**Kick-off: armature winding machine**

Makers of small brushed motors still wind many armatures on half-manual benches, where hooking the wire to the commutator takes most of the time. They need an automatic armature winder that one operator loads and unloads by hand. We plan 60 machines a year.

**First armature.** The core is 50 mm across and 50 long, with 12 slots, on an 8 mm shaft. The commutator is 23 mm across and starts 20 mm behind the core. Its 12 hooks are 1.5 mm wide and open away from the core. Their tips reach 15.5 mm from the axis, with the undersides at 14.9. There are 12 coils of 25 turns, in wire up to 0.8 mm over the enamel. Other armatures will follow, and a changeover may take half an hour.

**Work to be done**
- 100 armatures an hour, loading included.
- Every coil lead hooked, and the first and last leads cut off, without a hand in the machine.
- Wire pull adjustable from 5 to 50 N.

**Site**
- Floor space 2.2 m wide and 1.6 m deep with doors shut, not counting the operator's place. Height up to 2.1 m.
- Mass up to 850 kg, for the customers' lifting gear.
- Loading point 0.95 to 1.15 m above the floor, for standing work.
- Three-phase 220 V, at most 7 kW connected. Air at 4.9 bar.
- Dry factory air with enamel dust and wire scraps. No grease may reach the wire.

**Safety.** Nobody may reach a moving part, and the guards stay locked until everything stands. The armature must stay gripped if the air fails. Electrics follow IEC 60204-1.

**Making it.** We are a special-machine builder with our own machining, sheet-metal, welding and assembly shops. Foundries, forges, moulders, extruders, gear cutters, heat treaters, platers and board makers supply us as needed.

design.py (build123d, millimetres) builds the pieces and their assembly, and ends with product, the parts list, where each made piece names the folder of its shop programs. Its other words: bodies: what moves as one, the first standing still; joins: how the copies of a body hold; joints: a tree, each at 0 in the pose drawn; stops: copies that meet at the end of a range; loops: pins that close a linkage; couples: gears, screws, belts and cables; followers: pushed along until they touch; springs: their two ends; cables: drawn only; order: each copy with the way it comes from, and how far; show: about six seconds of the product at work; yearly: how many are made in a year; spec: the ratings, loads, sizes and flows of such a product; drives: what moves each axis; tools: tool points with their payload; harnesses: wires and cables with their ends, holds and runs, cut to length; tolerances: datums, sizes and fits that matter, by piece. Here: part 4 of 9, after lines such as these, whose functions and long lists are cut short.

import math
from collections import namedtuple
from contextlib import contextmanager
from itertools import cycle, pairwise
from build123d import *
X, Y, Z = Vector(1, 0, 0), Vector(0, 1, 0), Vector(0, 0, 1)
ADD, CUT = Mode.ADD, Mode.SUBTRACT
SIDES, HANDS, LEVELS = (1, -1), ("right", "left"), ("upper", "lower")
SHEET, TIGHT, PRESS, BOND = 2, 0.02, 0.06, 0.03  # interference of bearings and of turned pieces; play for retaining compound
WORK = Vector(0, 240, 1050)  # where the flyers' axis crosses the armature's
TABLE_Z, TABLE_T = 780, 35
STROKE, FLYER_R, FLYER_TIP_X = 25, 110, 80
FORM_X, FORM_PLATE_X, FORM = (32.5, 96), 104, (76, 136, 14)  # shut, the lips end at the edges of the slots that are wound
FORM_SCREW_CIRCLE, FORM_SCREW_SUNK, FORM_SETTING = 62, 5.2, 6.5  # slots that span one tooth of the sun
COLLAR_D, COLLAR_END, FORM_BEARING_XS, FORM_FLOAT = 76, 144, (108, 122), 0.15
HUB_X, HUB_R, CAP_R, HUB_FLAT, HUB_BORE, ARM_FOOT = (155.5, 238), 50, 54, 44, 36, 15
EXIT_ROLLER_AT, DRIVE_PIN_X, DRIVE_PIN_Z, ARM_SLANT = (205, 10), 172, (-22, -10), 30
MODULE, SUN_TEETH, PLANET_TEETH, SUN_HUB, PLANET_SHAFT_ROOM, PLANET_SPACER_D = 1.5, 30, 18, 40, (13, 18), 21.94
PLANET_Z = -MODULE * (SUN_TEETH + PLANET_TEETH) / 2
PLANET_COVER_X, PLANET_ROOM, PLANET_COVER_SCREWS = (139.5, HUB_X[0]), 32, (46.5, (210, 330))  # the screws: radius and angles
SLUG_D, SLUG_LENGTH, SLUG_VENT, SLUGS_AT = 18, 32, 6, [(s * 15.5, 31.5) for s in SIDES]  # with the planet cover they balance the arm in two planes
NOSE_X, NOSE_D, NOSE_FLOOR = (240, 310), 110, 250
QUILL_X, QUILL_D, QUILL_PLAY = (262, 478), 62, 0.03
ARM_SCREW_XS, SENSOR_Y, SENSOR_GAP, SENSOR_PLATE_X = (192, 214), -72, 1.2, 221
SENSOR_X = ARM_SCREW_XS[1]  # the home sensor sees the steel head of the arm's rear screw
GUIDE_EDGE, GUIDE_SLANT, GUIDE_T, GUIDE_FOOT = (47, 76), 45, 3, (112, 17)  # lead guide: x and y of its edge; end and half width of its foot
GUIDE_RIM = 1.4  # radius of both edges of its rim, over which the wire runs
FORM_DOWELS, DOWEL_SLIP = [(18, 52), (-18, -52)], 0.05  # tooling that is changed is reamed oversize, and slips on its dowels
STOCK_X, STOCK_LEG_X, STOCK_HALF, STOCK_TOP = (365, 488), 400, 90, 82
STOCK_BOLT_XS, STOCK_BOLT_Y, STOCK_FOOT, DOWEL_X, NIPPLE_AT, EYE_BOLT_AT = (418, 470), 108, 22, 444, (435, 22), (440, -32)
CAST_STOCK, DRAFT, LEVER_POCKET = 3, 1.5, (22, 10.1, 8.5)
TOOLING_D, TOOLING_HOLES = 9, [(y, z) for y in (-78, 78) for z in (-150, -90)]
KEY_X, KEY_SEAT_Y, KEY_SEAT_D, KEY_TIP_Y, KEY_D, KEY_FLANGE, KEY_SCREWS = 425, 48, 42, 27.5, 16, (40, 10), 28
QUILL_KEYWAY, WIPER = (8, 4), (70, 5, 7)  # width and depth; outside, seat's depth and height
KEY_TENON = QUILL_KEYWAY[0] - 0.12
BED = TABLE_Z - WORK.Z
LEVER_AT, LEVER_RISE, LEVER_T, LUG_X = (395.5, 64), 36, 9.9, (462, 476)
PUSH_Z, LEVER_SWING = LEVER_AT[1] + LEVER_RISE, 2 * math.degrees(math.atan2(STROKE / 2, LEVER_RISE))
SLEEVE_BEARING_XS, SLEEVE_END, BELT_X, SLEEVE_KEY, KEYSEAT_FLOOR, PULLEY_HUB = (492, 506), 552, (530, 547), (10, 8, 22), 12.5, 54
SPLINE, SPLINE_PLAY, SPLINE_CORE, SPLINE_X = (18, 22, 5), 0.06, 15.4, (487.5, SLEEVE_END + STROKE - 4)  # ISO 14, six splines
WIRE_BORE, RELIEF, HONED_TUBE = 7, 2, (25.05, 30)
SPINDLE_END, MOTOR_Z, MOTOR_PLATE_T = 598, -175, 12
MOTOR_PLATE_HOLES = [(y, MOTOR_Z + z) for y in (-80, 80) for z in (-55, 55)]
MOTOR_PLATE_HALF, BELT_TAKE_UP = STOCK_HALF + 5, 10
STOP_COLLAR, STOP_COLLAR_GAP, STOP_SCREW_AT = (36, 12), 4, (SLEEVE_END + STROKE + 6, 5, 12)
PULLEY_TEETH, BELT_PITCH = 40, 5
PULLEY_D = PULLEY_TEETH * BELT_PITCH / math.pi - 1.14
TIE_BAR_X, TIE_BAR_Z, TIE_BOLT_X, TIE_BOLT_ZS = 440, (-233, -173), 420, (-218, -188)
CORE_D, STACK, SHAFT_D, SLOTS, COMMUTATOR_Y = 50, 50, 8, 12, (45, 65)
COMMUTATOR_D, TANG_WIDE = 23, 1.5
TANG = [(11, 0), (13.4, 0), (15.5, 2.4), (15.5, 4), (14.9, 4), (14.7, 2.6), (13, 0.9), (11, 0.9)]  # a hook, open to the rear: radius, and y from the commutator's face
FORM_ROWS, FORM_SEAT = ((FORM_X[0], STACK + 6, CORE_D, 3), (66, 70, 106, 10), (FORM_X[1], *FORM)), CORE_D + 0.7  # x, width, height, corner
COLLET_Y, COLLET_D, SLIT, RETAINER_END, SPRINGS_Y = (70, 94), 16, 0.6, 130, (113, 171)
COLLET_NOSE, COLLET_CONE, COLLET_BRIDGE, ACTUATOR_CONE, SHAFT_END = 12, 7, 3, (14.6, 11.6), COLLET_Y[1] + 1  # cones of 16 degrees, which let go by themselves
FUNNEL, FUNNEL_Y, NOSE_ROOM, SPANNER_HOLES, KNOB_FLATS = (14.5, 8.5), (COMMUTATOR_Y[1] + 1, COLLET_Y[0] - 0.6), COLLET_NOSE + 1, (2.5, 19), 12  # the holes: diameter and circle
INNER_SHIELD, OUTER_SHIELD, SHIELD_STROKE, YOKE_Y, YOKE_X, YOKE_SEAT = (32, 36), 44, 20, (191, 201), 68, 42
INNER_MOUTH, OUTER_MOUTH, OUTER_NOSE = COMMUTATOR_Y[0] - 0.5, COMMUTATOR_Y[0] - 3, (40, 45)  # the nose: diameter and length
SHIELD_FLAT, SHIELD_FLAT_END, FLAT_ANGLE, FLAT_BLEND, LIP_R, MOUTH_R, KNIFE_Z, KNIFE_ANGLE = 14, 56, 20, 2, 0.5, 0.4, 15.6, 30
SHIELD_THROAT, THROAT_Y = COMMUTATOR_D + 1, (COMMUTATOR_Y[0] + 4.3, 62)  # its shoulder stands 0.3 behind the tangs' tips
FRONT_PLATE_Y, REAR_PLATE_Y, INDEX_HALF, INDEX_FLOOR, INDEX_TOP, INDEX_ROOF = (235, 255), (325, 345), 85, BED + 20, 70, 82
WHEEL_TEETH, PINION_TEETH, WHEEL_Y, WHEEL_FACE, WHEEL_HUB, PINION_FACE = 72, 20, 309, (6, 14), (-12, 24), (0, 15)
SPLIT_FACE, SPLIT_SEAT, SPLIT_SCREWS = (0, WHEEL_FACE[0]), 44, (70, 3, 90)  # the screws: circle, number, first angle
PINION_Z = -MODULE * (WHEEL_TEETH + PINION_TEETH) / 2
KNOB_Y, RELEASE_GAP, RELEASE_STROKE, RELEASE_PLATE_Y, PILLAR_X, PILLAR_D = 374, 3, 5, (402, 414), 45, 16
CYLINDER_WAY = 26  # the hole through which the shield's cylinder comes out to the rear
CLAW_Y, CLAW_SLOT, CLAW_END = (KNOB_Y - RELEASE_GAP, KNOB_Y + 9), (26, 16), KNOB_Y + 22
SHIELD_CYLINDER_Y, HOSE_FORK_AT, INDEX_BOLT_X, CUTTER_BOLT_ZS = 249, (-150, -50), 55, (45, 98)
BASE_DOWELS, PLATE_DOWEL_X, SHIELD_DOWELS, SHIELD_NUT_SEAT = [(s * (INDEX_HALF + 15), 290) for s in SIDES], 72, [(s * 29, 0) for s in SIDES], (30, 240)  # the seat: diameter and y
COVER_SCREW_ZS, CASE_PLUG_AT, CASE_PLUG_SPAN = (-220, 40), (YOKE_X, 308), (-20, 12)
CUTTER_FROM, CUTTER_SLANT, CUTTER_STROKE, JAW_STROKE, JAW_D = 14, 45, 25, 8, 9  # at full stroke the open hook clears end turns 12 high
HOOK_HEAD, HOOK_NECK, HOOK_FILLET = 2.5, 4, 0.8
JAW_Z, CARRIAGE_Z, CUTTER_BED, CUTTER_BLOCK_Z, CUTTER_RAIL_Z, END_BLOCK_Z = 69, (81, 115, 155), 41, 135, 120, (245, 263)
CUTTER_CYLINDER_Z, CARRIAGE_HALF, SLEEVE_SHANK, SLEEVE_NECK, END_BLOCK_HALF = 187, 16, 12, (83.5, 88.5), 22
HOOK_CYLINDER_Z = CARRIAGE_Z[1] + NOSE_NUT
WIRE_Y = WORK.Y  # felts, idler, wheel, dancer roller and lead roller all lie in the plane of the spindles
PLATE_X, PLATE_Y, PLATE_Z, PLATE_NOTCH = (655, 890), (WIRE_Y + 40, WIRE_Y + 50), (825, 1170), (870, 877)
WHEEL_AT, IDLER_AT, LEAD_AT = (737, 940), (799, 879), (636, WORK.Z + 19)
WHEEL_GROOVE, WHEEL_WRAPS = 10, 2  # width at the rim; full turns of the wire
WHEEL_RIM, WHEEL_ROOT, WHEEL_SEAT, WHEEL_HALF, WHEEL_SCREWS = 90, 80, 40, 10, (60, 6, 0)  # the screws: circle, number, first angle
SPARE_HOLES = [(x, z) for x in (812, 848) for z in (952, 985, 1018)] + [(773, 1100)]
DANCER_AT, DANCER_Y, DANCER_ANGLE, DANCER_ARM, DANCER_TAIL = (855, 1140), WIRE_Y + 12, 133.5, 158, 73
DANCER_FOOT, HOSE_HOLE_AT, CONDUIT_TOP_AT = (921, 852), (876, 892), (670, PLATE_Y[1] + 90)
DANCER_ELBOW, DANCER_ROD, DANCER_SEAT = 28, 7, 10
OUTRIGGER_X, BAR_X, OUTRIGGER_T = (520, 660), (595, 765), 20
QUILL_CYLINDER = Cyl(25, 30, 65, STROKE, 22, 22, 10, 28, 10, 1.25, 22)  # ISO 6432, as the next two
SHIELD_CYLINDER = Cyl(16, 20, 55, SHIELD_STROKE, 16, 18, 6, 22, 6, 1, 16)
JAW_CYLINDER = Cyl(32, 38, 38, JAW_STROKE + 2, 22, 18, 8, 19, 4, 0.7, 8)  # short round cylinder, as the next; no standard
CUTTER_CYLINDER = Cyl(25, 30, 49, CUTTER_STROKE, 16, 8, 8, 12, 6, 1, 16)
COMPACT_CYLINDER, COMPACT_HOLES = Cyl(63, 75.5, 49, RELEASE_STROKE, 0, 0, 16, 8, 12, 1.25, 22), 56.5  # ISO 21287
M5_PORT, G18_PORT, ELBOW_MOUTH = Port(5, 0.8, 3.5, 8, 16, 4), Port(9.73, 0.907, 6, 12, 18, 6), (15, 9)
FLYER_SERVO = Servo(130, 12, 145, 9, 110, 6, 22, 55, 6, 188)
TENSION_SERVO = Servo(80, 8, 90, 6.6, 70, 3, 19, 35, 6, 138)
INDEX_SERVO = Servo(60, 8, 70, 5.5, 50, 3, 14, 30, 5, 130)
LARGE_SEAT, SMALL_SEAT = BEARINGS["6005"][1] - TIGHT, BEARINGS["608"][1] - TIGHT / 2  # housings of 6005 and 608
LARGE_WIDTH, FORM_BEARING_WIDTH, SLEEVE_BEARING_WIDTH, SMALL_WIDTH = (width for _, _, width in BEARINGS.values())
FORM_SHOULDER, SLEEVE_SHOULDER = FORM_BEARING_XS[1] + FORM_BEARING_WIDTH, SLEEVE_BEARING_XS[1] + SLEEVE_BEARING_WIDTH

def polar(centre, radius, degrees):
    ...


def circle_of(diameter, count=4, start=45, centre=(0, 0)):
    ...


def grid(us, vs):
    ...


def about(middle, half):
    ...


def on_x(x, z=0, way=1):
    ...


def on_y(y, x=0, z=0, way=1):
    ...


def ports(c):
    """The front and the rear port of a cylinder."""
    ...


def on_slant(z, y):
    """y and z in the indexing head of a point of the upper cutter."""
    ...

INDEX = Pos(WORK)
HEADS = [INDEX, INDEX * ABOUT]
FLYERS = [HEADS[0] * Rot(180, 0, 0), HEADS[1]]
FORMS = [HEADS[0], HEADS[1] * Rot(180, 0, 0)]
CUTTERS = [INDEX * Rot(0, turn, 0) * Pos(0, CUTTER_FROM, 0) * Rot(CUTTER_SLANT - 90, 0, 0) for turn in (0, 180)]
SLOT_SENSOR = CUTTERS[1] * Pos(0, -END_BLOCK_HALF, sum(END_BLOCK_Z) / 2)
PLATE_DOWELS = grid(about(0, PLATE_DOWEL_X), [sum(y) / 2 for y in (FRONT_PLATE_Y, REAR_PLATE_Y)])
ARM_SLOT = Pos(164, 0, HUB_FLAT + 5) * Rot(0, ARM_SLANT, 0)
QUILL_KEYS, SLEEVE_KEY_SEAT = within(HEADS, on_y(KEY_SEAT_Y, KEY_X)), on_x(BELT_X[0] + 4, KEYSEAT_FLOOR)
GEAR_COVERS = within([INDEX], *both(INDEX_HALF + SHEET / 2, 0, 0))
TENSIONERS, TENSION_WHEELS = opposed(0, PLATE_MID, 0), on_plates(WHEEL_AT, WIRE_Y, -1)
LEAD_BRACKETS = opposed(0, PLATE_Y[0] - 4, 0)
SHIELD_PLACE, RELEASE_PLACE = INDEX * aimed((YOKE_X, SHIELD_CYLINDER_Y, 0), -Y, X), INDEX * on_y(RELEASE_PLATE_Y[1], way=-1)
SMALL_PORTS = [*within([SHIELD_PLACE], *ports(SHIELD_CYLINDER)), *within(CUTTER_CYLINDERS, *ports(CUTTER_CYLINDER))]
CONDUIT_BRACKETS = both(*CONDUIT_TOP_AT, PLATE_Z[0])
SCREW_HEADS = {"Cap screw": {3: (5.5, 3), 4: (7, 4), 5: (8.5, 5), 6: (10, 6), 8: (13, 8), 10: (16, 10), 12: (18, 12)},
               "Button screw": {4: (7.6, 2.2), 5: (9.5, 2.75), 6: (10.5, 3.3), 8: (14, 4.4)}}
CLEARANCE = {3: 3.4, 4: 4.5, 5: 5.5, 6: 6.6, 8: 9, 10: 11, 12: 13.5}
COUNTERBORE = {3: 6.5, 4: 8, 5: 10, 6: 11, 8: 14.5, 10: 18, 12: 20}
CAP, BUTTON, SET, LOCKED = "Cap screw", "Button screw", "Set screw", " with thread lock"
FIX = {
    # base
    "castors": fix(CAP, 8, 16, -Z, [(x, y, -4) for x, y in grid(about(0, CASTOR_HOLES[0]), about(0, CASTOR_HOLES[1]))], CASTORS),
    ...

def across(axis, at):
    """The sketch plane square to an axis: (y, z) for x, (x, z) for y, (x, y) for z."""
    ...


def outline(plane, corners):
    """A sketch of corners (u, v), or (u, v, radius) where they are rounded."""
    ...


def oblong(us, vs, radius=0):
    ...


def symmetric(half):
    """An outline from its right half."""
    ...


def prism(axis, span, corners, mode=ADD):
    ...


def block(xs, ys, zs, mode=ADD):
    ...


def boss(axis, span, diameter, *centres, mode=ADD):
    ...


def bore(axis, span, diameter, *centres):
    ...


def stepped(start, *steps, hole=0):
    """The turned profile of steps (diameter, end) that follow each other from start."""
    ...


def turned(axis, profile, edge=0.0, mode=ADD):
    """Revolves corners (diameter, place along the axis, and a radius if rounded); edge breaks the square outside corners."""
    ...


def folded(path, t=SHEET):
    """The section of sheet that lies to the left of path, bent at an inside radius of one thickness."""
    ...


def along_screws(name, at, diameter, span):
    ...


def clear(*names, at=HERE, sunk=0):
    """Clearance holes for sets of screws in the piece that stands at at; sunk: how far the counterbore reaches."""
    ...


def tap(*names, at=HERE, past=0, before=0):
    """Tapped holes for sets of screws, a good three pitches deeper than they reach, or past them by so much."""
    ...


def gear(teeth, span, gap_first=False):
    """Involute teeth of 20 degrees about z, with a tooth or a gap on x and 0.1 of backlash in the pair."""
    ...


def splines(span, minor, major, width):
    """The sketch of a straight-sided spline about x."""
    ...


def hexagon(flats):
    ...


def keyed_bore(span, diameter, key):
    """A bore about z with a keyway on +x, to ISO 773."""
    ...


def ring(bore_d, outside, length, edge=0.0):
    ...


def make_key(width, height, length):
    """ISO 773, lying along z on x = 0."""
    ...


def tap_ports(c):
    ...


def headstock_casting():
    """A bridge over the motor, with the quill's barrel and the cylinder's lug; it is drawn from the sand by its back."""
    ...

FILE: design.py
def make_headstock():
    (long, wide, corner), foot = LEVER_POCKET, BED + STOCK_FOOT
    with BuildPart() as part:
        add(headstock_casting())
        block(STOCK_X, about(0, 150), (BED, 150), Mode.INTERSECT)
        for s in SIDES:  # the feet, and pads for the tie bars
            block(STOCK_X, (s * STOCK_HALF, s * 150), (foot, 0), CUT)
        bore("x", STOCK_X, QUILL_D)
        bore("x", (STOCK_X[0], STOCK_X[0] + WIPER[1]), WIPER[0])
        bore("y", (0, KEY_SEAT_Y), KEY_D, (KEY_X, 0))
        bore("y", (KEY_SEAT_Y, STOCK_HALF), KEY_SEAT_D, (KEY_X, 0))
        bore("x", (LUG_X[0] - 5, LUG_X[1]), QUILL_CYLINDER.nose, (0, PUSH_Z))  # M22 x 1.5
        block((LUG_X[1], STOCK_X[1]), about(0, 60), (STOCK_TOP, 150), CUT)
        prism("z", (0, PUSH_Z), oblong(about(LEVER_AT[0], long), about(0, wide), corner), CUT)
        bore("y", about(0, 60), 10, LEVER_AT)
        for span, d in (((0, PUSH_Z), 5), ((STOCK_TOP - 10, PUSH_Z), 6), ((STOCK_TOP, PUSH_Z), 12)):  # M6 for the grease nipple
            bore("z", span, d, NIPPLE_AT)
        bore("z", (STOCK_TOP - 22, PUSH_Z), 10, EYE_BOLT_AT)  # M10
        bore("z", (BED, foot), 8, *grid([DOWEL_X], about(0, STOCK_BOLT_Y)))
        bore("x", STOCK_X, TOOLING_D, *TOOLING_HOLES)
        clear("headstocks", at=HEADS[0])
        tap("drive housings", "motor plates", "quill keys", at=HEADS[0])
        tap("tie bars", at=HEADS[0], past=10)
    return part.part


def make_grease_nipple():
    with BuildPart() as part:
        turned("z", [(0, -5), (6, -5), (6, 0), (8, 0), (8, 4), (4.5, 5), (6.5, 9, 1), (3, 11), (0, 11)])
    return part.part


def make_tie_bar():
    with BuildPart() as part:
        block(about(0, TIE_BAR_X), (STOCK_HALF, STOCK_HALF + 20), TIE_BAR_Z)
        clear("tie bars", at=HEADS[0])
    return part.part


def make_quill():
    start, end = QUILL_X
    ball, seat = LEVER_AT[0] + STROKE / 2, LARGE_SEAT
    with BuildPart() as part:
        turned("x", [*stepped(start + 0.2, (60, start + 16), (57.5, start + 20), (QUILL_D - QUILL_PLAY, end), hole=seat), (seat, end - LARGE_WIDTH), (41, end - LARGE_WIDTH),
                     (41, start + LARGE_WIDTH), (seat, start + LARGE_WIDTH)], 0.6)
        prism("z", (16, 40), oblong(about(ball, 6.05), about(0, 9.1), 4), CUT)  # takes the lever
        with BuildSketch(across("y", QUILL_D / 2)), Locations((KEY_X + STROKE / 2, 0)):
            SlotCenterToCenter(STROKE + KEY_D, QUILL_KEYWAY[0])
        extrude(amount=QUILL_KEYWAY[1], mode=CUT)
    return part.part


def make_quill_key():
    """Its tenon keeps the quill, and through the suns the form, from turning."""
    tip, shoulder, half = KEY_TIP_Y - KEY_SEAT_Y, QUILL_D / 2 + 1 - KEY_SEAT_Y, KEY_TENON / 2
    with BuildPart() as part:
        turned("z", stepped(tip, (KEY_D - 0.04, 0), KEY_FLANGE), 0.5)
        for s in SIDES:
            block((s * half, s * KEY_D), about(0, KEY_D), (tip, shoulder), CUT)
        clear("quill keys", at=QUILL_KEYS[0])
    return part.part


def make_quill_wiper():
    """Keeps enamel dust out of the bore, and grease off the wire; its lip is drawn into the quill."""
    outside, seat, height = WIPER
    with BuildPart() as part:
        turned("z", [(QUILL_D + 2, 0), (outside, 0), (outside, seat), (QUILL_D + 4, seat), (QUILL_D + 1, height), (QUILL_D - 0.4, height), (QUILL_D + 2, seat - 2)])
    return part.part


def make_quill_nose():
    """Screws onto the quill, holds the fixed sun and shrouds the rear planet."""
    with BuildPart() as part:
        turned("x", [(NOSE_D - 5, NOSE_X[0]), (NOSE_D, NOSE_X[0]), (NOSE_D, NOSE_X[1], 4), (QUILL_D + 0.2, NOSE_X[1]), (QUILL_D + 0.2, QUILL_X[0] + 18), (60, QUILL_X[0] + 18),
                     (60, QUILL_X[0] + 3), (61, QUILL_X[0] + 3), (61, QUILL_X[0]), (SUN_HUB, QUILL_X[0]), (SUN_HUB, NOSE_FLOOR), (NOSE_D - 5, NOSE_FLOOR)], 0.5)
        tap("sensor brackets", at=HEADS[0])
        tap("quill noses", at=HEADS[0], before=5)
    return part.part


def make_sensor_bracket():
    with BuildPart() as part:
        prism("z", (-12, 78), folded([(SENSOR_X - 10, SENSOR_Y), (NOSE_X[1] + 3, SENSOR_Y), (NOSE_X[1] + 3, -34)], 3))
        prism("x", about(NOSE_X[1], 4), [(-58, 78), (-34, 36), (-34, 78)], CUT)
        prism("y", about(SENSOR_Y, 4), oblong((SENSOR_X - 20, SENSOR_PLATE_X), (12, 90), 3), CUT)
        bore("y", about(SENSOR_Y, 4), 8, (SENSOR_X, 0))  # M8 x 1
        clear("sensor brackets", at=HEADS[0])
    return part.part


def home_sensor_face():
    return SENSOR_Y + HUB_FLAT + ARM_FOOT + SCREW_HEADS[CAP][FIX["flyer arms"].d][1] + SENSOR_GAP


def make_home_sensor():
    with BuildPart() as part:
        turned("z", stepped(home_sensor_face(), (8, 0), (13, 4), (8, 22), (4, 28)))
    return part.part


def make_flyer_spindle():
    (start, end), shoulder = QUILL_X, FORM_SHOULDER
    with BuildPart() as part:
        turned("x", stepped(FORM_BEARING_XS[0] + 0.2, (20, shoulder - RELIEF), (19.4, shoulder), (27, HUB_X[0] - 0.5), (HUB_BORE, HUB_X[1] + 0.5), (30, start), (24.4, start + RELIEF), (25, end - RELIEF),
                            (22.8, end + 1), (25, end + 8), (SPLINE[1] - SPLINE_PLAY, SPLINE_X[1]), (16, SPINDLE_END - 6), (13, SPINDLE_END)), 0.5)
        turned("x", [(26, start + 10), (24.6, start + 17), (24.6, end - 17), (26, end - 10)], mode=CUT)
        with BuildSketch(across("x", SPLINE_X[0])):
            Circle(SPLINE[1])
            RegularPolygon(SPLINE_CORE / 2, 6, major_radius=False, rotation=30, mode=CUT)
            with PolarLocations(0, 3, angular_range=180):
                Rectangle(SPLINE[1] + 2, SPLINE[2] - SPLINE_PLAY, mode=CUT)
        extrude(amount=SPLINE_X[1] - SPLINE_X[0], mode=CUT)
        bore("x", (EXIT_ROLLER_AT[0] + 15, SPINDLE_END), WIRE_BORE)
        prism("z", (-6, HUB_BORE), oblong(about(EXIT_ROLLER_AT[0] - 4, 24), about(0, 4), 3.5), CUT)
        bore("y", about(0, HUB_BORE), 4, EXIT_ROLLER_AT)
        bore("z", (-HUB_BORE, DRIVE_PIN_Z[1] + 1), 6, (DRIVE_PIN_X, 0))
        tap("spindle noses", at=FLYERS[0])
    return part.part


def clamp_half(radius, heights, stock=0):
    """Half of a hub that is split along the spindle."""
    with BuildPart() as part:
        boss("x", HUB_X, 2 * radius)
        bore("x", HUB_X, HUB_BORE - stock)
        block(HUB_X, about(0, radius), heights, Mode.INTERSECT)
        chamfer(part.edges().filter_by(Axis.X, reverse=True), 1)
    return part.part


def make_flyer_hub():
    x, z = EXIT_ROLLER_AT
    with BuildPart() as part:
        add(clamp_half(HUB_R, (0.5, HUB_FLAT)))
        prism("z", (0, z + 17), oblong((x - 33, x + 20), about(0, 5), 4.5), CUT)
        prism("z", (0, HUB_FLAT), [(HUB_X[0], -6), (HUB_X[0] + 1, -5), (x - 21, -5, 4.5), (x - 21, 5, 4.5), (HUB_X[0] + 1, 5), (HUB_X[0], 6)], CUT)  # the wire's way to the tip
        bore("x", (HUB_X[1] - SLUG_LENGTH, HUB_X[1]), SLUG_D, *SLUGS_AT)
        bore("x", HUB_X, SLUG_VENT, *SLUGS_AT)  # lets the air out, and a drift in
        tap("flyer caps", "flyer arms", at=FLYERS[0])
    return part.part


def make_flyer_cap(stock=0):
    """Clamps the hub, balances the arm and carries the planets; stock: what the spindle's seat lacks before it is bored."""
    with BuildPart() as part:
        add(clamp_half(CAP_R, (-2 * CAP_R, -0.5), stock))
        bore("x", HUB_X, SMALL_SEAT, (0, PLANET_Z))
        bore("z", (DRIVE_PIN_Z[0] - 0.5, 0), 6.1, (DRIVE_PIN_X, 0))
        clear("flyer caps", at=FLYERS[0], sunk=30)
        tap("planet spacers", at=FLYERS[0], before=2)
        tap("planet covers", at=FLYERS[0])
    return part.part


def make_planet_cover():
    """Keeps fingers and broken wire out of the front planet, and is the counterweight to the arm's overhang."""
    with BuildPart() as part:
        boss("x", PLANET_COVER_X, 2 * CAP_R)
        bore("x", PLANET_COVER_X, COLLAR_D + 2)
        block(PLANET_COVER_X, about(0, CAP_R), (-0.5, CAP_R), CUT)
        bore("x", (COLLAR_END - 0.5, HUB_X[0]), PLANET_ROOM, (0, PLANET_Z))
        clear("planet covers", at=FLYERS[0], sunk=20)
    return part.part


def make_balance_slug():
    """Sold ground oversize, for a press fit."""
    return ring(0, SLUG_D + 2 * TIGHT, SLUG_LENGTH, 1)


def make_flyer_arm():
    tip = (FLYER_TIP_X, FLYER_R)
    with BuildPart() as part:
        prism("y", about(0, 10), [(HUB_X[0], HUB_FLAT), (224, HUB_FLAT), (224, HUB_FLAT + ARM_FOOT, 3), (171, HUB_FLAT + ARM_FOOT, 20), (*polar(tip, 12, 98), 7), (*polar(tip, 12, 188), 7)])
        extrude(outline(Plane(ARM_SLOT), oblong((-150, 0), about(0, 4), 3.5)), 40, both=True, mode=CUT)
        bore("y", (0, 10), CLEARANCE[4], tip)
        bore("y", (-10, 0), 4, tip)  # M4
        clear("flyer arms", at=FLYERS[0])
    return part.part


def make_sun_gear():
    with BuildPart() as part:
        gear(SUN_TEETH, (0, 10), gap_first=True)
        turned("z", [(0, -8), (SUN_HUB - 1, -8), (SUN_HUB + PRESS, -7), (SUN_HUB + PRESS, 0), (0, 0)])
        bore("z", (-8, 10), 32)
    return part.part


def make_planet_gear():
    with BuildPart() as part:
        gear(PLANET_TEETH, (2, 11))
        boss("z", (0, 2), 12)
        bore("z", (0, 11), 7.95)
        block((3, 4.5), about(0, 3), (0, 11))
    return part.part


def make_planet_shaft():
    with BuildPart() as part:
        turned("x", stepped(HUB_X[0] - 10.5, (8, HUB_X[0] + SMALL_WIDTH), (11, HUB_X[1] - SMALL_WIDTH), (8, HUB_X[1] + 10.5)), 0.4)
        for flat in ((HUB_X[0] - 11, HUB_X[0] + 0.5), (HUB_X[1] - 0.5, HUB_X[1] + 11)):
            block(flat, about(0, 4), (3, 5), CUT)
    return part.part


def make_form_collar():
    with BuildPart() as part:
        turned("x", [(47, FORM_PLATE_X), (COLLAR_D, FORM_PLATE_X), (COLLAR_D, COLLAR_END), (SUN_HUB, COLLAR_END), (SUN_HUB, FORM_SHOULDER), (47, FORM_SHOULDER)], 0.8)
        tap("form plates", at=FORMS[0])
    return part.part


def make_form_plate():
    """Is turned on its spigot until its edge stands square to the table, and clamped; any form then goes on upright, on its two dowels."""
    spigot_end = FORM_BEARING_XS[0] - FORM_FLOAT
    with BuildPart() as part:
        prism("x", (FORM_X[1], FORM_PLATE_X), oblong(about(0, FORM[0] / 2), about(0, FORM[1] / 2), FORM[2]))
        turned("x", [(0, FORM_PLATE_X), (46.96, FORM_PLATE_X), (46.96, spigot_end - 0.5), (46, spigot_end), (0, spigot_end)])
        bore("x", (FORM_X[1], spigot_end), 40)
        for width, depth in ((CLEARANCE[5], FORM_PLATE_X - FORM_X[1]), (COUNTERBORE[5], FORM_SCREW_SUNK)):
            with BuildSketch(across("x", FORM_X[1])), PolarLocations(FORM_SCREW_CIRCLE / 2, 4, 45):
                SlotCenterToCenter(FORM_SETTING, width, rotation=90)
            extrude(amount=depth, mode=CUT)
        bore("x", (FORM_X[1], FORM_PLATE_X), 6, *FORM_DOWELS)
        clear("forms", at=FORMS[0])
        tap("lead guides", at=FORMS[0])
    return part.part


def make_winding_form():
    """Polished all over: the wire slides off its flanks into the slots beside its lips."""
    with BuildPart() as part:
        loft([outline(across("x", x), oblong(about(0, width / 2), about(0, height / 2), corner)) for x, width, height, corner in FORM_ROWS])
        bore("y", about(0, FORM[0]), FORM_SEAT, (STROKE, 0))
        bore("x", (FORM_X[1] - 11, FORM_X[1]), 6 + DOWEL_SLIP, *FORM_DOWELS)
        tap("forms", at=FORMS[0])
    return part.part


def make_lead_guide(rounded=True):
    """A wing with a half-round rim behind the tangs, 2 from the outer shield. Its lower edge draws the wire in, and with that shield back it holds the wire down on the inner one until it is under the tang"""
    (end, half), rise = GUIDE_FOOT, GUIDE_EDGE[1] - FORM[0] / 2
    length = rise / math.sin(math.radians(GUIDE_SLANT))
    knee, root = (polar(GUIDE_EDGE, far, -GUIDE_SLANT) for far in (length, length - 10))
    wing = Plane((*GUIDE_EDGE, 0), x_dir=polar((0, 0), 1, -GUIDE_SLANT), z_dir=polar((0, 0), -1, 90 - GUIDE_SLANT))
    with BuildPart() as part:
        extrude(outline(wing, [(length - 10, -half), (30, -42, 8), (14, -42, 12), (0, -5, 60), (0, 43, 8), (20, 47, 10), (length - 10, half)]), -GUIDE_T)
        if rounded:
            fillet(part.edges().filter_by(wing).sort_by(Axis(wing.origin, wing.x_dir))[:-2], GUIDE_RIM)
        prism("z", about(0, half), folded([root, knee, (end, knee[1])], GUIDE_T))
        clear("lead guides", at=FORMS[0])
    return part.part


def make_quill_lever():
    arm = math.hypot(LEVER_RISE, STROKE / 2)
    with BuildPart() as part:
        prism("y", about(0, LEVER_T / 2), symmetric([(3.2, -arm), (3.6, 12 - arm, 12), (13, 0, 20), (9.5, arm + 7, 2)]))
        boss("y", about(0, LEVER_T / 2), 12, (0, -arm))
        fillet([part.edges().filter_by(Axis.Y).sort_by_distance((s * 3.4, 0, 5 - arm))[0] for s in SIDES], 4.5)
        bore("y", about(0, 5), 14)
        prism("y", about(0, 5), oblong(about(0, 5.05), (LEVER_RISE - 6, arm + 20), 4.5), CUT)
    return part.part

def make_drive_housing():
    face, clip = STOCK_X[1], SLEEVE_SHOULDER
    with BuildPart() as part:
        turned("x", [*stepped(face - 4, (QUILL_D - 0.02, face), (100, clip + 5), hole=55)[:-1], (62, clip + 5), (62, clip + 2.1), (65, clip + 2.1), (65, clip), (62, clip), (62, SLEEVE_BEARING_XS[0]), (55, SLEEVE_BEARING_XS[0])], 0.7)
        clear("drive housings", at=HEADS[0], sunk=8)
    return part.part


def make_drive_sleeve():
    span, clip = (SLEEVE_BEARING_XS[0] - 2.5, SLEEVE_END), BELT_X[1] + 1.5
    with BuildPart() as part:
        turned("x", stepped(span[0], (42, SLEEVE_BEARING_XS[0]), (35, clip), (33, clip + 1.6), (35, span[1])), 0.5)
        extrude(splines(span, *SPLINE), span[1] - span[0], dir=X, mode=CUT)
        add(SLEEVE_KEY_SEAT * make_key(*SLEEVE_KEY), mode=CUT)
    return part.part


def toothed_rim(span):
    boss("z", span, PULLEY_D)
    bore("z", span, 3.1, *circle_of(PULLEY_D - 1, PULLEY_TEETH, 4.5))


def make_spindle_pulley():
    """Its two flanges guide the belt; z = 0 is the belt's inner edge"""
    width, start = BELT_X[1] - BELT_X[0], SLEEVE_SHOULDER - BELT_X[0]
    with BuildPart() as part:
        toothed_rim((0, width))
        turned("z", stepped(start, (45, start + 1), (PULLEY_HUB, -1.5), (PULLEY_D + 7, 0)))
        boss("z", (width, width + 1.5), PULLEY_D + 7)
        keyed_bore((start, width + 1.5), 35, SLEEVE_KEY[0])
    return part.part


def make_motor_pulley():
    """Has no flanges, so that the belt slides on from its end."""
    width, start = BELT_X[1] - BELT_X[0], 504 - BELT_X[0]
    with BuildPart() as part:
        toothed_rim((-1.5, width + 1.5))
        boss("z", (start, 0), 43)
        keyed_bore((start, width + 1.5), FLYER_SERVO.shaft, FLYER_SERVO.key)
        tap("motor pulleys", at=HEADS[0] * on_x(BELT_X[0], MOTOR_Z), before=2)
    return part.part


def make_belt():
    with BuildPart() as part:
        with BuildSketch(across("x", BELT_X[0] + 1)), Locations((0, MOTOR_Z / 2)):
            SlotCenterToCenter(-MOTOR_Z, PULLEY_D + 3.6, rotation=90)
            SlotCenterToCenter(-MOTOR_Z, PULLEY_D + 0.04, rotation=90, mode=CUT)
        extrude(amount=15)
    return part.part


def make_motor_plate():
    span = (STOCK_X[1], STOCK_X[1] + MOTOR_PLATE_T)
    with BuildPart() as part:
        prism("x", span, oblong(about(0, MOTOR_PLATE_HALF), about(MOTOR_Z, 80), 6))
        bore("x", span, FLYER_SERVO.spigot, (0, MOTOR_Z))  # servo 130
        with BuildSketch(across("x", span[0])), Locations(*MOTOR_PLATE_HOLES):
            SlotCenterToCenter(BELT_TAKE_UP, CLEARANCE[8], rotation=90)
        extrude(amount=MOTOR_PLATE_T, mode=CUT)
        tap("flyer motors", at=HEADS[0])
    return part.part


def make_stop_collar():
    start, (outside, width) = SLEEVE_END + STROKE, STOP_COLLAR
    x, seat, z = STOP_SCREW_AT
    with BuildPart() as part:
        turned("x", stepped(start, (outside, start + width), hole=16), 0.6)  # M16 x 1.5
        block((start, start + width), about(0, 0.5), (0, outside), CUT)
        bore("y", (0, outside), CLEARANCE[4], (x, z))
        bore("y", (seat, outside), COUNTERBORE[4], (x, z))
        tap("stop collars", at=HEADS[0], past=12)
    return part.part


# ---------------------------------------------------------------- indexing head
def make_armature_core():
    with BuildPart() as part:
        turned("y", stepped(-60, (SHAFT_D, -STACK / 2), (CORE_D, STACK / 2), (SHAFT_D, SHAFT_END)))
        for degrees in range(15, 360, 360 // SLOTS):
            slot = symmetric([(1.2, 11), (3.8, 22), (1.1, 23.5), (1.1, 26)])
            prism("y", about(0, STACK / 2), [polar(polar((0, 0), v, degrees), u, degrees + 90) for u, v in slot], CUT)
    return part.part


def make_commutator():
    with BuildPart() as part:
        turned("y", stepped(COMMUTATOR_Y[0], (COMMUTATOR_D, COMMUTATOR_Y[1]), hole=SHAFT_D))
        for degrees in range(0, 360, 360 // SLOTS):
            extrude(outline(Plane(Pos(0, COMMUTATOR_Y[0], 0) * Rot(0, degrees - FLAT_ANGLE, 0)), TANG), TANG_WIDE / 2, both=True)
    return part.part


def make_index_base():
    with BuildPart() as part:
        prism("z", (BED, INDEX_FLOOR), oblong(about(0, INDEX_HALF + 30), (FRONT_PLATE_Y[0] - 5, REAR_PLATE_Y[1] + 5), 5))
        bore("z", (BED, INDEX_FLOOR), 8, *BASE_DOWELS, *PLATE_DOWELS)
        clear("index base", at=INDEX)
        clear("index plates", at=INDEX, sunk=10)
    return part.part


def make_index_front_plate():
    span = FRONT_PLATE_Y
    with BuildPart() as part:
        prism("y", span, symmetric([(INDEX_HALF, INDEX_FLOOR), (INDEX_HALF, INDEX_TOP + 15), (55, 110)]))
        bore("y", span, 41)
        bore("y", (span[0], span[0] + LARGE_WIDTH), LARGE_SEAT)
        bore("y", span, SHIELD_CYLINDER.nose + 0.5, (YOKE_X, 0))  # nose of an ISO 6432 cylinder
        bore("y", (span[0], SHIELD_NUT_SEAT[1]), SHIELD_NUT_SEAT[0], (YOKE_X, 0))
        bore("y", span, 5, *SHIELD_DOWELS)
        bore("z", (INDEX_FLOOR, INDEX_FLOOR + 18), 8, *PLATE_DOWELS)
        bore("y", (SHIELD_CYLINDER_Y, span[1]), 22, (YOKE_X, 0))
        clear("index top on front", "cutter brackets", at=INDEX)
        tap("index plates", "inner shield", "gear covers", at=INDEX)
    return part.part


def make_index_rear_plate():
    span = REAR_PLATE_Y
    with BuildPart() as part:
        block(about(0, INDEX_HALF), span, (INDEX_FLOOR, INDEX_TOP))
        bore("y", span, 41)
        bore("y", (span[1] - LARGE_WIDTH, span[1]), LARGE_SEAT)
        bore("y", span, INDEX_SERVO.spigot, (0, PINION_Z))  # servo 60
        bore("y", span, CYLINDER_WAY, (YOKE_X, 0))
        bore("z", (INDEX_FLOOR, INDEX_FLOOR + 18), 8, *PLATE_DOWELS)
        tap("index plates", "index top on rear", "gear covers", at=INDEX)
        tap("index motor", "pillars", "hose bracket", at=INDEX, past=12)
    return part.part


def make_blanking_plug():
    with BuildPart() as part:
        turned("z", stepped(-8, (CYLINDER_WAY + 2 * TIGHT, 0), (CYLINDER_WAY + 3, 1.5)), 0.5)
        bore("z", (-8, 0), CYLINDER_WAY - 3)
    return part.part


def make_hose_bracket():
    span = (REAR_PLATE_Y[1], REAR_PLATE_Y[1] + SHEET)
    with BuildPart() as part:
        prism("y", span, oblong((HOSE_FORK_AT[0] - 28, 20 - INDEX_HALF), about(HOSE_FORK_AT[1], 28), 5))
        bore("y", span, 32.5, HOSE_FORK_AT)
        clear("hose bracket", at=INDEX)
    return part.part


def make_index_top_plate():
    with BuildPart() as part:
        block(about(0, INDEX_HALF), (FRONT_PLATE_Y[1], REAR_PLATE_Y[1]), (INDEX_TOP, INDEX_ROOF))
        bore("z", (INDEX_TOP, INDEX_ROOF), 12, CASE_PLUG_AT)  # M12 x 1.5
        clear("index top on rear", at=INDEX)
        tap("index top on front", at=INDEX)
    return part.part


def make_case_plug():
    """Takes the lead of the shield's switch out of the gear case; M8 plug to IEC 61076-2-104."""
    inside, mouth = CASE_PLUG_SPAN
    with BuildPart() as part:
        turned("z", stepped(inside, (12, 0), (8, mouth)))
        prism("z", (0, 4), hexagon(14))
    return part.part


def make_left_gear_cover():
    """Shuts the frame to a gear case: grease stays in, and cut ends of wire stay out."""
    with BuildPart() as part:
        prism("x", about(0, SHEET / 2), oblong((FRONT_PLATE_Y[0] + 2, REAR_PLATE_Y[1] - 2), (INDEX_FLOOR + 0.5, INDEX_ROOF - 2), 3))
        clear("gear covers", at=GEAR_COVERS[1])
    return part.part


def make_right_gear_cover():
    fittings = [port.position - WORK for port in SMALL_PORTS[:2]]
    with BuildPart() as part:
        add(make_left_gear_cover())
        bore("x", about(0, SHEET), M5_PORT.outside + 4, *[(at.Y, at.Z) for at in fittings])
    return part.part


def make_index_spindle():
    start, seat, end = RETAINER_END - 16, FRONT_PLATE_Y[0], REAR_PLATE_Y[1]
    with BuildPart() as part:
        turned("y", stepped(start, (20, RETAINER_END), (24, seat - 7), (31, seat), (24.4, seat + RELIEF), (25, end - RELIEF), (22.8, end + 1), (25, end + 9), hole=8.5), 0.5)
        turned("y", [(26, seat + 10), (24.6, seat + 17), (24.6, WHEEL_Y - 17), (26, WHEEL_Y - 10)], mode=CUT)
        bore("y", (start, SPRINGS_Y[1]), COLLET_D + 0.3)
        add(on_y(WHEEL_Y + 6, z=8.5) * make_key(8, 7, 25), mode=CUT)
    return part.part


def make_index_wheel():
    with BuildPart() as part:
        gear(WHEEL_TEETH, WHEEL_FACE, gap_first=True)
        turned("z", stepped(WHEEL_HUB[0], (SPLIT_SEAT - 0.03, WHEEL_FACE[1]), (38, WHEEL_HUB[1] - 2), (HONED_TUBE[1], WHEEL_HUB[1]), hole=25), 0.5)
        keyed_bore(WHEEL_HUB, 25, 8)
        tap("backlash wheel", at=INDEX * on_y(WHEEL_Y))
    return part.part


def make_backlash_wheel():
    """Is turned against the index wheel until the pinion has no play, and then clamped."""
    with BuildPart() as part:
        gear(WHEEL_TEETH, SPLIT_FACE, gap_first=True)
        bore("z", SPLIT_FACE, SPLIT_SEAT)
        clear("backlash wheel", at=INDEX * on_y(WHEEL_Y))
    return part.part


def make_index_pinion():
    with BuildPart() as part:
        gear(PINION_TEETH, PINION_FACE)
        boss("z", (15, 30), 26)
        keyed_bore((0, 30), INDEX_SERVO.shaft, INDEX_SERVO.key)
        tap("index pinion", at=INDEX * on_y(WHEEL_Y, z=PINION_Z), before=1)
    return part.part


def up_cone(diameter):
    """How far from the collet's end its cone has this diameter."""
    return COLLET_CONE * (diameter - COLLET_NOSE) / (COLLET_D - COLLET_NOSE)


def make_collet():
    """Slit from both ends, and squeezed between the cones of retainer and actuator; it holds the shaft with 2.5 N m."""
    start, end = COLLET_Y
    half = [(SHAFT_D, 0.5), (SHAFT_D + 1, 0), (COLLET_NOSE, 0), (COLLET_D, COLLET_CONE)]
    with BuildPart() as part:
        turned("y", [*[(d, start + y) for d, y in half], *[(d, end - y) for d, y in half[::-1]]])
        with Locations(*[Rot(0, 45 * k, 0) * Pos(0, (start + end - SIDES[k % 2] * COLLET_BRIDGE) / 2, 0) for k in range(4)]):
            Box(2 * COLLET_D, end - start - COLLET_BRIDGE, SLIT, mode=CUT)
    return part.part


def make_collet_retainer():
    """Its funnel leads the shaft into the collet; a pin spanner unscrews it from the front, inside the shield."""
    (mouth, throat), (front, back) = FUNNEL, FUNNEL_Y
    with BuildPart() as part:
        turned("y", [(mouth, front), (24, front), (24, RETAINER_END), (20.2, RETAINER_END), (20.2, RETAINER_END - RELIEF), (20, RETAINER_END - RELIEF), (20, RETAINER_END - 18), (COLLET_D + 0.1, RETAINER_END - 18),
                     *[(d, COLLET_Y[0] + up_cone(d)) for d in (COLLET_D + 0.1, NOSE_ROOM)], (NOSE_ROOM, back), (throat, back), (throat, front + (mouth - throat) / 2)], 0.5)
        bore("y", (front, front + 4), SPANNER_HOLES[0], *circle_of(SPANNER_HOLES[1], 2))
    return part.part


def make_collet_actuator():
    (mouth, throat), floor = [(d, COLLET_Y[1] - up_cone(d)) for d in ACTUATOR_CONE], SHAFT_END + 2
    with BuildPart() as part:
        turned("y", [throat, mouth, (COLLET_D, mouth[1], 0), (COLLET_D, SPRINGS_Y[0]), (8, SPRINGS_Y[0]), (8, floor, 0), (throat[0], floor)], 0.3)
    return part.part


def make_release_rod():
    """Its front end is the stop for the armature's shaft."""
    with BuildPart() as part:
        turned("y", stepped(SHAFT_END, (8, KNOB_Y + 5)), 0.6)
    return part.part


def make_release_knob():
    with BuildPart() as part:
        turned("y", stepped(KNOB_Y - 14, (14, KNOB_Y), (24, KNOB_Y + 6), hole=8), 0.5)
        for s in SIDES:
            block((s * KNOB_FLATS / 2, s * KNOB_FLATS), (KNOB_Y - 14, KNOB_Y - 8), about(0, KNOB_FLATS), CUT)
    return part.part


def make_release_claw():
    lip = CLAW_Y[0]
    with BuildPart() as part:
        turned("y", stepped(lip - 6, (40, CLAW_END), hole=COMPACT_CYLINDER.thread), 0.6)
        block(about(0, CLAW_SLOT[0] / 2), CLAW_Y, about(0, 20), CUT)
        block(about(0, CLAW_SLOT[1] / 2), (lip - 6, lip), about(0, 20), CUT)
    return part.part


def make_release_plate():
    with BuildPart() as part:
        prism("y", RELEASE_PLATE_Y, oblong(about(0, PILLAR_X + 10), about(0, 37), 5))
        bore("y", RELEASE_PLATE_Y, 24)
        clear("pillars", at=INDEX)
        tap("release cylinder", at=INDEX, past=5)
    return part.part


def make_release_cylinder():
    c = COMPACT_CYLINDER
    with BuildPart() as part:
        prism("z", (-c.base - c.stroke, 0), oblong(about(0, c.outside / 2), about(0, c.outside / 2), 6))
        turned("z", stepped(-22 - c.stroke, (c.bore, -12), (c.rod + 0.1, 0)), mode=CUT)
        tap_ports(c)
        clear("release cylinder", at=RELEASE_PLACE)
    return part.part


def make_release_piston():
    c = COMPACT_CYLINDER
    with BuildPart() as part:
        turned("z", stepped(-22, (c.bore - 0.1, -12), (c.rod, c.reach), (c.thread, c.reach + c.thread_length)))
    return part.part


def shield_flat(s):
    """x and y of what is cut from a side of the inner shield."""
    outside = INNER_SHIELD[1] / 2 + 1
    return [(s * SHIELD_FLAT, INNER_MOUTH - 1), (s * SHIELD_FLAT, SHIELD_FLAT_END, 2), (s * outside, SHIELD_FLAT_END + outside - SHIELD_FLAT), (s * outside, INNER_MOUTH - 1)]


def shield_knife(s):
    """y and z of the bevel at the top or the bottom of the inner shield's mouth."""
    heel, toe = (polar((INNER_MOUTH, s * KNIFE_Z), far, s * KNIFE_ANGLE) for far in (7, -1))
    return [toe, heel, (toe[0], heel[1])]


def inner_shield_blank():
    flange, (inside, outside) = (FRONT_PLATE_Y[0] - 8, FRONT_PLATE_Y[0]), INNER_SHIELD
    with BuildPart() as part:
        turned("y", [(inside, INNER_MOUTH, 0), (outside, INNER_MOUTH, 0), (outside, flange[0]), (72, flange[0]), (72, flange[1]), (inside, flange[1]),
                     (inside, THROAT_Y[1] + 3), (SHIELD_THROAT, THROAT_Y[1]), (SHIELD_THROAT, THROAT_Y[0]), (inside, THROAT_Y[0])], 0.5)
        block(about(0, 40), (INNER_MOUTH, flange[1]), about(0, 26), Mode.INTERSECT)
        bore("y", flange, 5 + DOWEL_SLIP, *SHIELD_DOWELS)
        clear("inner shield", at=INDEX)
    return part.part


def make_inner_shield():
    """Stands still round the commutator, its shoulder close behind the tangs. At each side one tang stands 1.5 proud of a flat with rounded edges;
    its neighbours lie under the flat, their hooks shut by the shoulder. At top and bottom the mouth is a knife."""
    def flat_edges(diameter):
        """Where the flats meet the bore or the skin."""
        middles = {edge: flats.to_local_coords(edge @ 0.5) for edge in part.edges()}
        return [edge for edge, p in middles.items() if math.isclose(abs(p.X), SHIELD_FLAT) and math.isclose(math.hypot(p.X, p.Z), diameter / 2)]

    flats = Plane(Rot(0, -FLAT_ANGLE, 0))
    with BuildPart() as part:
        add(inner_shield_blank())
        for s in SIDES:
            extrude(outline(flats, shield_flat(s)), INNER_SHIELD[1] / 2, both=True, mode=CUT)
        fillet(flat_edges(INNER_SHIELD[1]), FLAT_BLEND)
        fillet(flat_edges(INNER_SHIELD[0]), LIP_R)
        fillet([edge for face in part.faces().filter_by(Axis.Y).group_by(Axis.Y)[0] for edge in face.edges()], MOUTH_R)
        fillet([edge for edge in part.edges().filter_by(GeomType.LINE) if all(math.isclose(v.Y, THROAT_Y[0]) for v in edge.vertices())], MOUTH_R)
        for s in SIDES:
            prism("x", about(0, INNER_SHIELD[1] / 2), shield_knife(s), CUT)
    return part.part


def make_outer_shield():
    mouth, inside, (nose, length) = OUTER_MOUTH, INNER_SHIELD[1] + 0.08, OUTER_NOSE
    with BuildPart() as part:
        turned("y", [(inside, mouth, 0.6), (nose, mouth, 1.2), (nose, mouth + length, 10), (OUTER_SHIELD, mouth + length + 10, 10), (OUTER_SHIELD, YOKE_Y[0]),
                     *[(YOKE_SEAT + PRESS, y) for y in YOKE_Y], (inside, YOKE_Y[1])], 0.4)
    return part.part


def make_shield_yoke():
    with BuildPart() as part:
        prism("y", YOKE_Y, [(-27, -27, 24), (22, -27, 10), (YOKE_X + 10, -9, 6), (YOKE_X + 10, 9, 6), (22, 27, 10), (-27, 27, 24)])
        bore("y", YOKE_Y, YOKE_SEAT)
        bore("y", YOKE_Y, SHIELD_CYLINDER.thread, (YOKE_X, 0))
    return part.part


# ---------------------------------------------------------------- cutters
def make_cutter_bracket():
    nose, top = on_slant(CUTTER_RAIL_Z - 37, CUTTER_BED), on_slant(END_BLOCK_Z[1], CUTTER_BED)
    with BuildPart() as part:
        prism("x", about(0, 8), [(*nose, 0.6), (FRONT_PLATE_Y[0], nose[1]), (FRONT_PLATE_Y[0], top[1] - 11), top])
        prism("x", about(0, 8), [(152, 46, 6), (214, 46, 6), (214, 108, 6)], CUT)
        tap("cutter brackets", "cutter rails", "end blocks", at=INDEX)
    return part.part


def rail_section(play=0.0):
    return symmetric([(6 + play, 0), (6 + play, -4 - play), (5 + play, -5), (6 + play, -6 + play), (6 + play, -8 - play)])


def make_cutter_rail():
    """Mini rail 12."""
    with BuildPart() as part:
        prism("z", about(0, 34), rail_section())
        clear("cutter rails", at=CUTTERS[0] * Pos(0, CUTTER_BED, CUTTER_RAIL_Z), sunk=5)
    return part.part


def make_cutter_block():
    with BuildPart() as part:
        block(about(0, 13.5), (-13, -3), about(0, 17))
        prism("z", about(0, 17), rail_section(0.03), CUT)
        tap("carriages", at=CUTTERS[0] * Pos(0, CUTTER_BED, CUTTER_BLOCK_Z))
    return part.part


def make_cutter_carriage():
    (front, shoulder, end), half, sole = CARRIAGE_Z, CARRIAGE_HALF, CUTTER_BED - 13
    with BuildPart() as part:
        prism("x", about(0, half), [(-half, front + 8), (8 - half, front), (sole - 10, front), (sole, front + 10), (sole, end), (sole - 8, end), (sole - 8, shoulder), (-half, shoulder)])
        bore("z", (front, shoulder), SLEEVE_SHANK)
        bore("z", (shoulder - 15, shoulder), JAW_CYLINDER.nose)  # M22 x 1.5
        tap("cutter sleeves", at=CUTTERS[0], before=1)
        clear("carriages", at=CUTTERS[0], sunk=4)
    return part.part


def make_cutter_sleeve():
    """The fixed jaw. Its face is flat, so that the hook shuts on wire of any size."""
    collar, shank = CARRIAGE_Z[0], SLEEVE_SHANK - 0.03
    with BuildPart() as part:
        turned("z", [(6, JAW_Z), (JAW_D, JAW_Z), *stepped(collar - 2, (15, collar), (shank, SLEEVE_NECK[0]), (SLEEVE_SHANK - 1, SLEEVE_NECK[1]), (shank, collar + 10), hole=6)[1:]], 0.3)
    return part.part


def make_cutter_hook():
    """The moving jaw: clamps the wire on the sleeve with 370 N while the slide pulls it across the knife, and keeps the supply end."""
    head, end = JAW_Z - JAW_STROKE, HOOK_CYLINDER_Z - JAW_CYLINDER.reach - JAW_CYLINDER.stroke
    with BuildPart() as part:
        turned("z", [(0, head - HOOK_HEAD), (6, head - HOOK_HEAD), (JAW_D, head - 1), (JAW_D, head), (HOOK_NECK, head, HOOK_FILLET), (HOOK_NECK, JAW_Z + 1, 2), (5.96, JAW_Z + 3), (5.96, end), (0, end)])
        bore("z", (end - 11, end), JAW_CYLINDER.thread)
    return part.part


def make_cutter_end_block():
    (start, end), half = END_BLOCK_Z, END_BLOCK_HALF
    with BuildPart() as part:
        prism("x", about(0, half), [(-half, start), (-half, end), (CUTTER_BED, end), (CUTTER_BED, start - 28), (CUTTER_BED - 10, start - 28), (CUTTER_BED - 10, start)])
        bore("z", END_BLOCK_Z, CUTTER_CYLINDER.outside)
        bore("x", about(0, half), 9, (0, CUTTER_CYLINDER_Z - ports(CUTTER_CYLINDER)[1].position.Z))  # clears the fitting
        clear("end blocks", at=CUTTERS[0])
        tap("cutter cylinders", at=CUTTERS[0], before=2)
        tap("slot sensor", at=CUTTERS[1])
    return part.part


def make_slot_sensor():
    """Looks along the lower cutter at the middle of the core. The gripped armature is turned until both edges of a slot have passed the spot; their middle is the index's zero."""
    with BuildPart() as part:
        block(about(0, END_BLOCK_HALF), (-5, 0), about(0, 9))
        prism("x", about(0, 10), oblong((-44, 0), about(0, 12.5), 3))
        block(about(0, 6), (-38, -4), (-12.5, -12), CUT)  # the lenses' window
        clear("slot sensor", at=SLOT_SENSOR)
    return part.part


# ---------------------------------------------------------------- tensioners
def make_outrigger():
    with BuildPart() as part:
        block(OUTRIGGER_X, about(0, 25), (TABLE_Z, TABLE_Z + OUTRIGGER_T))
        clear("outriggers", at=TENSIONERS[0])
        tap("tensioner bars", at=TENSIONERS[0])
    return part.part


def make_tensioner_bar():
    with BuildPart() as part:
        block(BAR_X, about(0, 25), (TABLE_Z + OUTRIGGER_T, PLATE_Z[0]))
        clear("tensioner bars", at=TENSIONERS[0])
        clear("tensioner plates", at=TENSIONERS[0], sunk=8)
        for frame in TENSIONERS:
            tap("conduit brackets", at=frame)
    return part.part


def make_conduit_bracket():
    with BuildPart() as part:
        prism("z", (0, SHEET), oblong(about(0, 20), (PLATE_Y[1] + 1 - CONDUIT_TOP_AT[1], 22), 4))
        bore("z", (0, SHEET), 25.5)
        clear("conduit brackets", at=CONDUIT_BRACKETS[0])
    return part.part


def make_tensioner_plate():
    span = about(0, (PLATE_Y[1] - PLATE_Y[0]) / 2)
    with BuildPart() as part:
        prism("y", span, [(PLATE_X[0], PLATE_Z[0]), (PLATE_NOTCH[0], PLATE_Z[0]), (*PLATE_NOTCH, 4), (PLATE_X[1], PLATE_NOTCH[1], 2), (PLATE_X[1], PLATE_Z[1], 2), (PLATE_X[0], PLATE_Z[1], 2)])
        bore("y", span, TENSION_SERVO.spigot, WHEEL_AT)  # servo 80
        bore("y", span, 30, DANCER_AT)
        bore("y", span, 9, HOSE_HOLE_AT, (HOSE_HOLE_AT[0], 930))
        bore("y", span, 4, *SPARE_HOLES)  # M4 for a load cell and its cable clip
        tap("tensioner plates", "foot brackets", "hangers", at=TENSIONERS[0])
        tap("tension motors", "lead brackets", "idlers", "buffers", at=TENSIONERS[0], past=5)
    return part.part


def make_tension_hub():
    """z = 0 is the wire's plane, and z points to the front."""
    with BuildPart() as part:
        turned("z", stepped(WIRE_Y - PLATE_Y[0] + 3, (100, -WHEEL_HALF), (WHEEL_SEAT, WHEEL_HALF - 0.2)), 1)
        keyed_bore((-50, WHEEL_HALF), TENSION_SERVO.shaft, TENSION_SERVO.key)
        tap("hub caps", "tension wheels", "tension hubs", at=TENSION_WHEELS[0])
        along_screws("tension hubs", TENSION_WHEELS[0], CLEARANCE[6], (0, 25))
    return part.part


def make_tension_wheel():
    with BuildPart() as part:
        turned("z", [(d, z) for z, d in symmetric([(-WHEEL_HALF, WHEEL_SEAT + 0.1), (-WHEEL_HALF, WHEEL_RIM), (-WHEEL_GROOVE / 2, WHEEL_RIM), (-WHEEL_GROOVE / 4, WHEEL_ROOT)])], 1)
        clear("tension wheels", at=TENSION_WHEELS[0], sunk=5)
    return part.part


def make_hub_cap():
    with BuildPart() as part:
        turned("z", stepped(WHEEL_HALF, (48, 15), (20, 19)), 1)
        clear("hub caps", at=TENSION_WHEELS[0])
    return part.part


def make_lead_bracket():
    with BuildPart() as part:
        x, z = LEAD_AT
        prism("y", about(0, 4), [(x - 12, z + 13, 8), (PLATE_X[0] + 23, z + 13, 2), (PLATE_X[0] + 23, 995, 2), (PLATE_X[0] + 7, 995, 2), (x - 12, z - 12, 8)])
        clear("lead brackets", at=LEAD_BRACKETS[0])
        tap("lead rollers", at=LEAD_BRACKETS[0], past=5)
    return part.part


def make_dancer_boss():
    with BuildPart() as part:
        turned("z", [*stepped(0, (30 - BOND, 10), (36, 26), hole=SMALL_SEAT), (SMALL_SEAT, 19), (18, 19), (18, 7), (SMALL_SEAT, 7)], 0.5)
    return part.part


def make_dancer_shaft():
    head = DANCER_Y - PLATE_Y[0]
    with BuildPart() as part:
        turned("z", stepped(head - 11, (20, head + 10), (12, 0), (8, 37)), 0.6)  # M8 at its end
        bore("x", about(0, 10), DANCER_SEAT, (0, head))
        bore("z", (head - 11, head), 6)  # M6
    return part.part
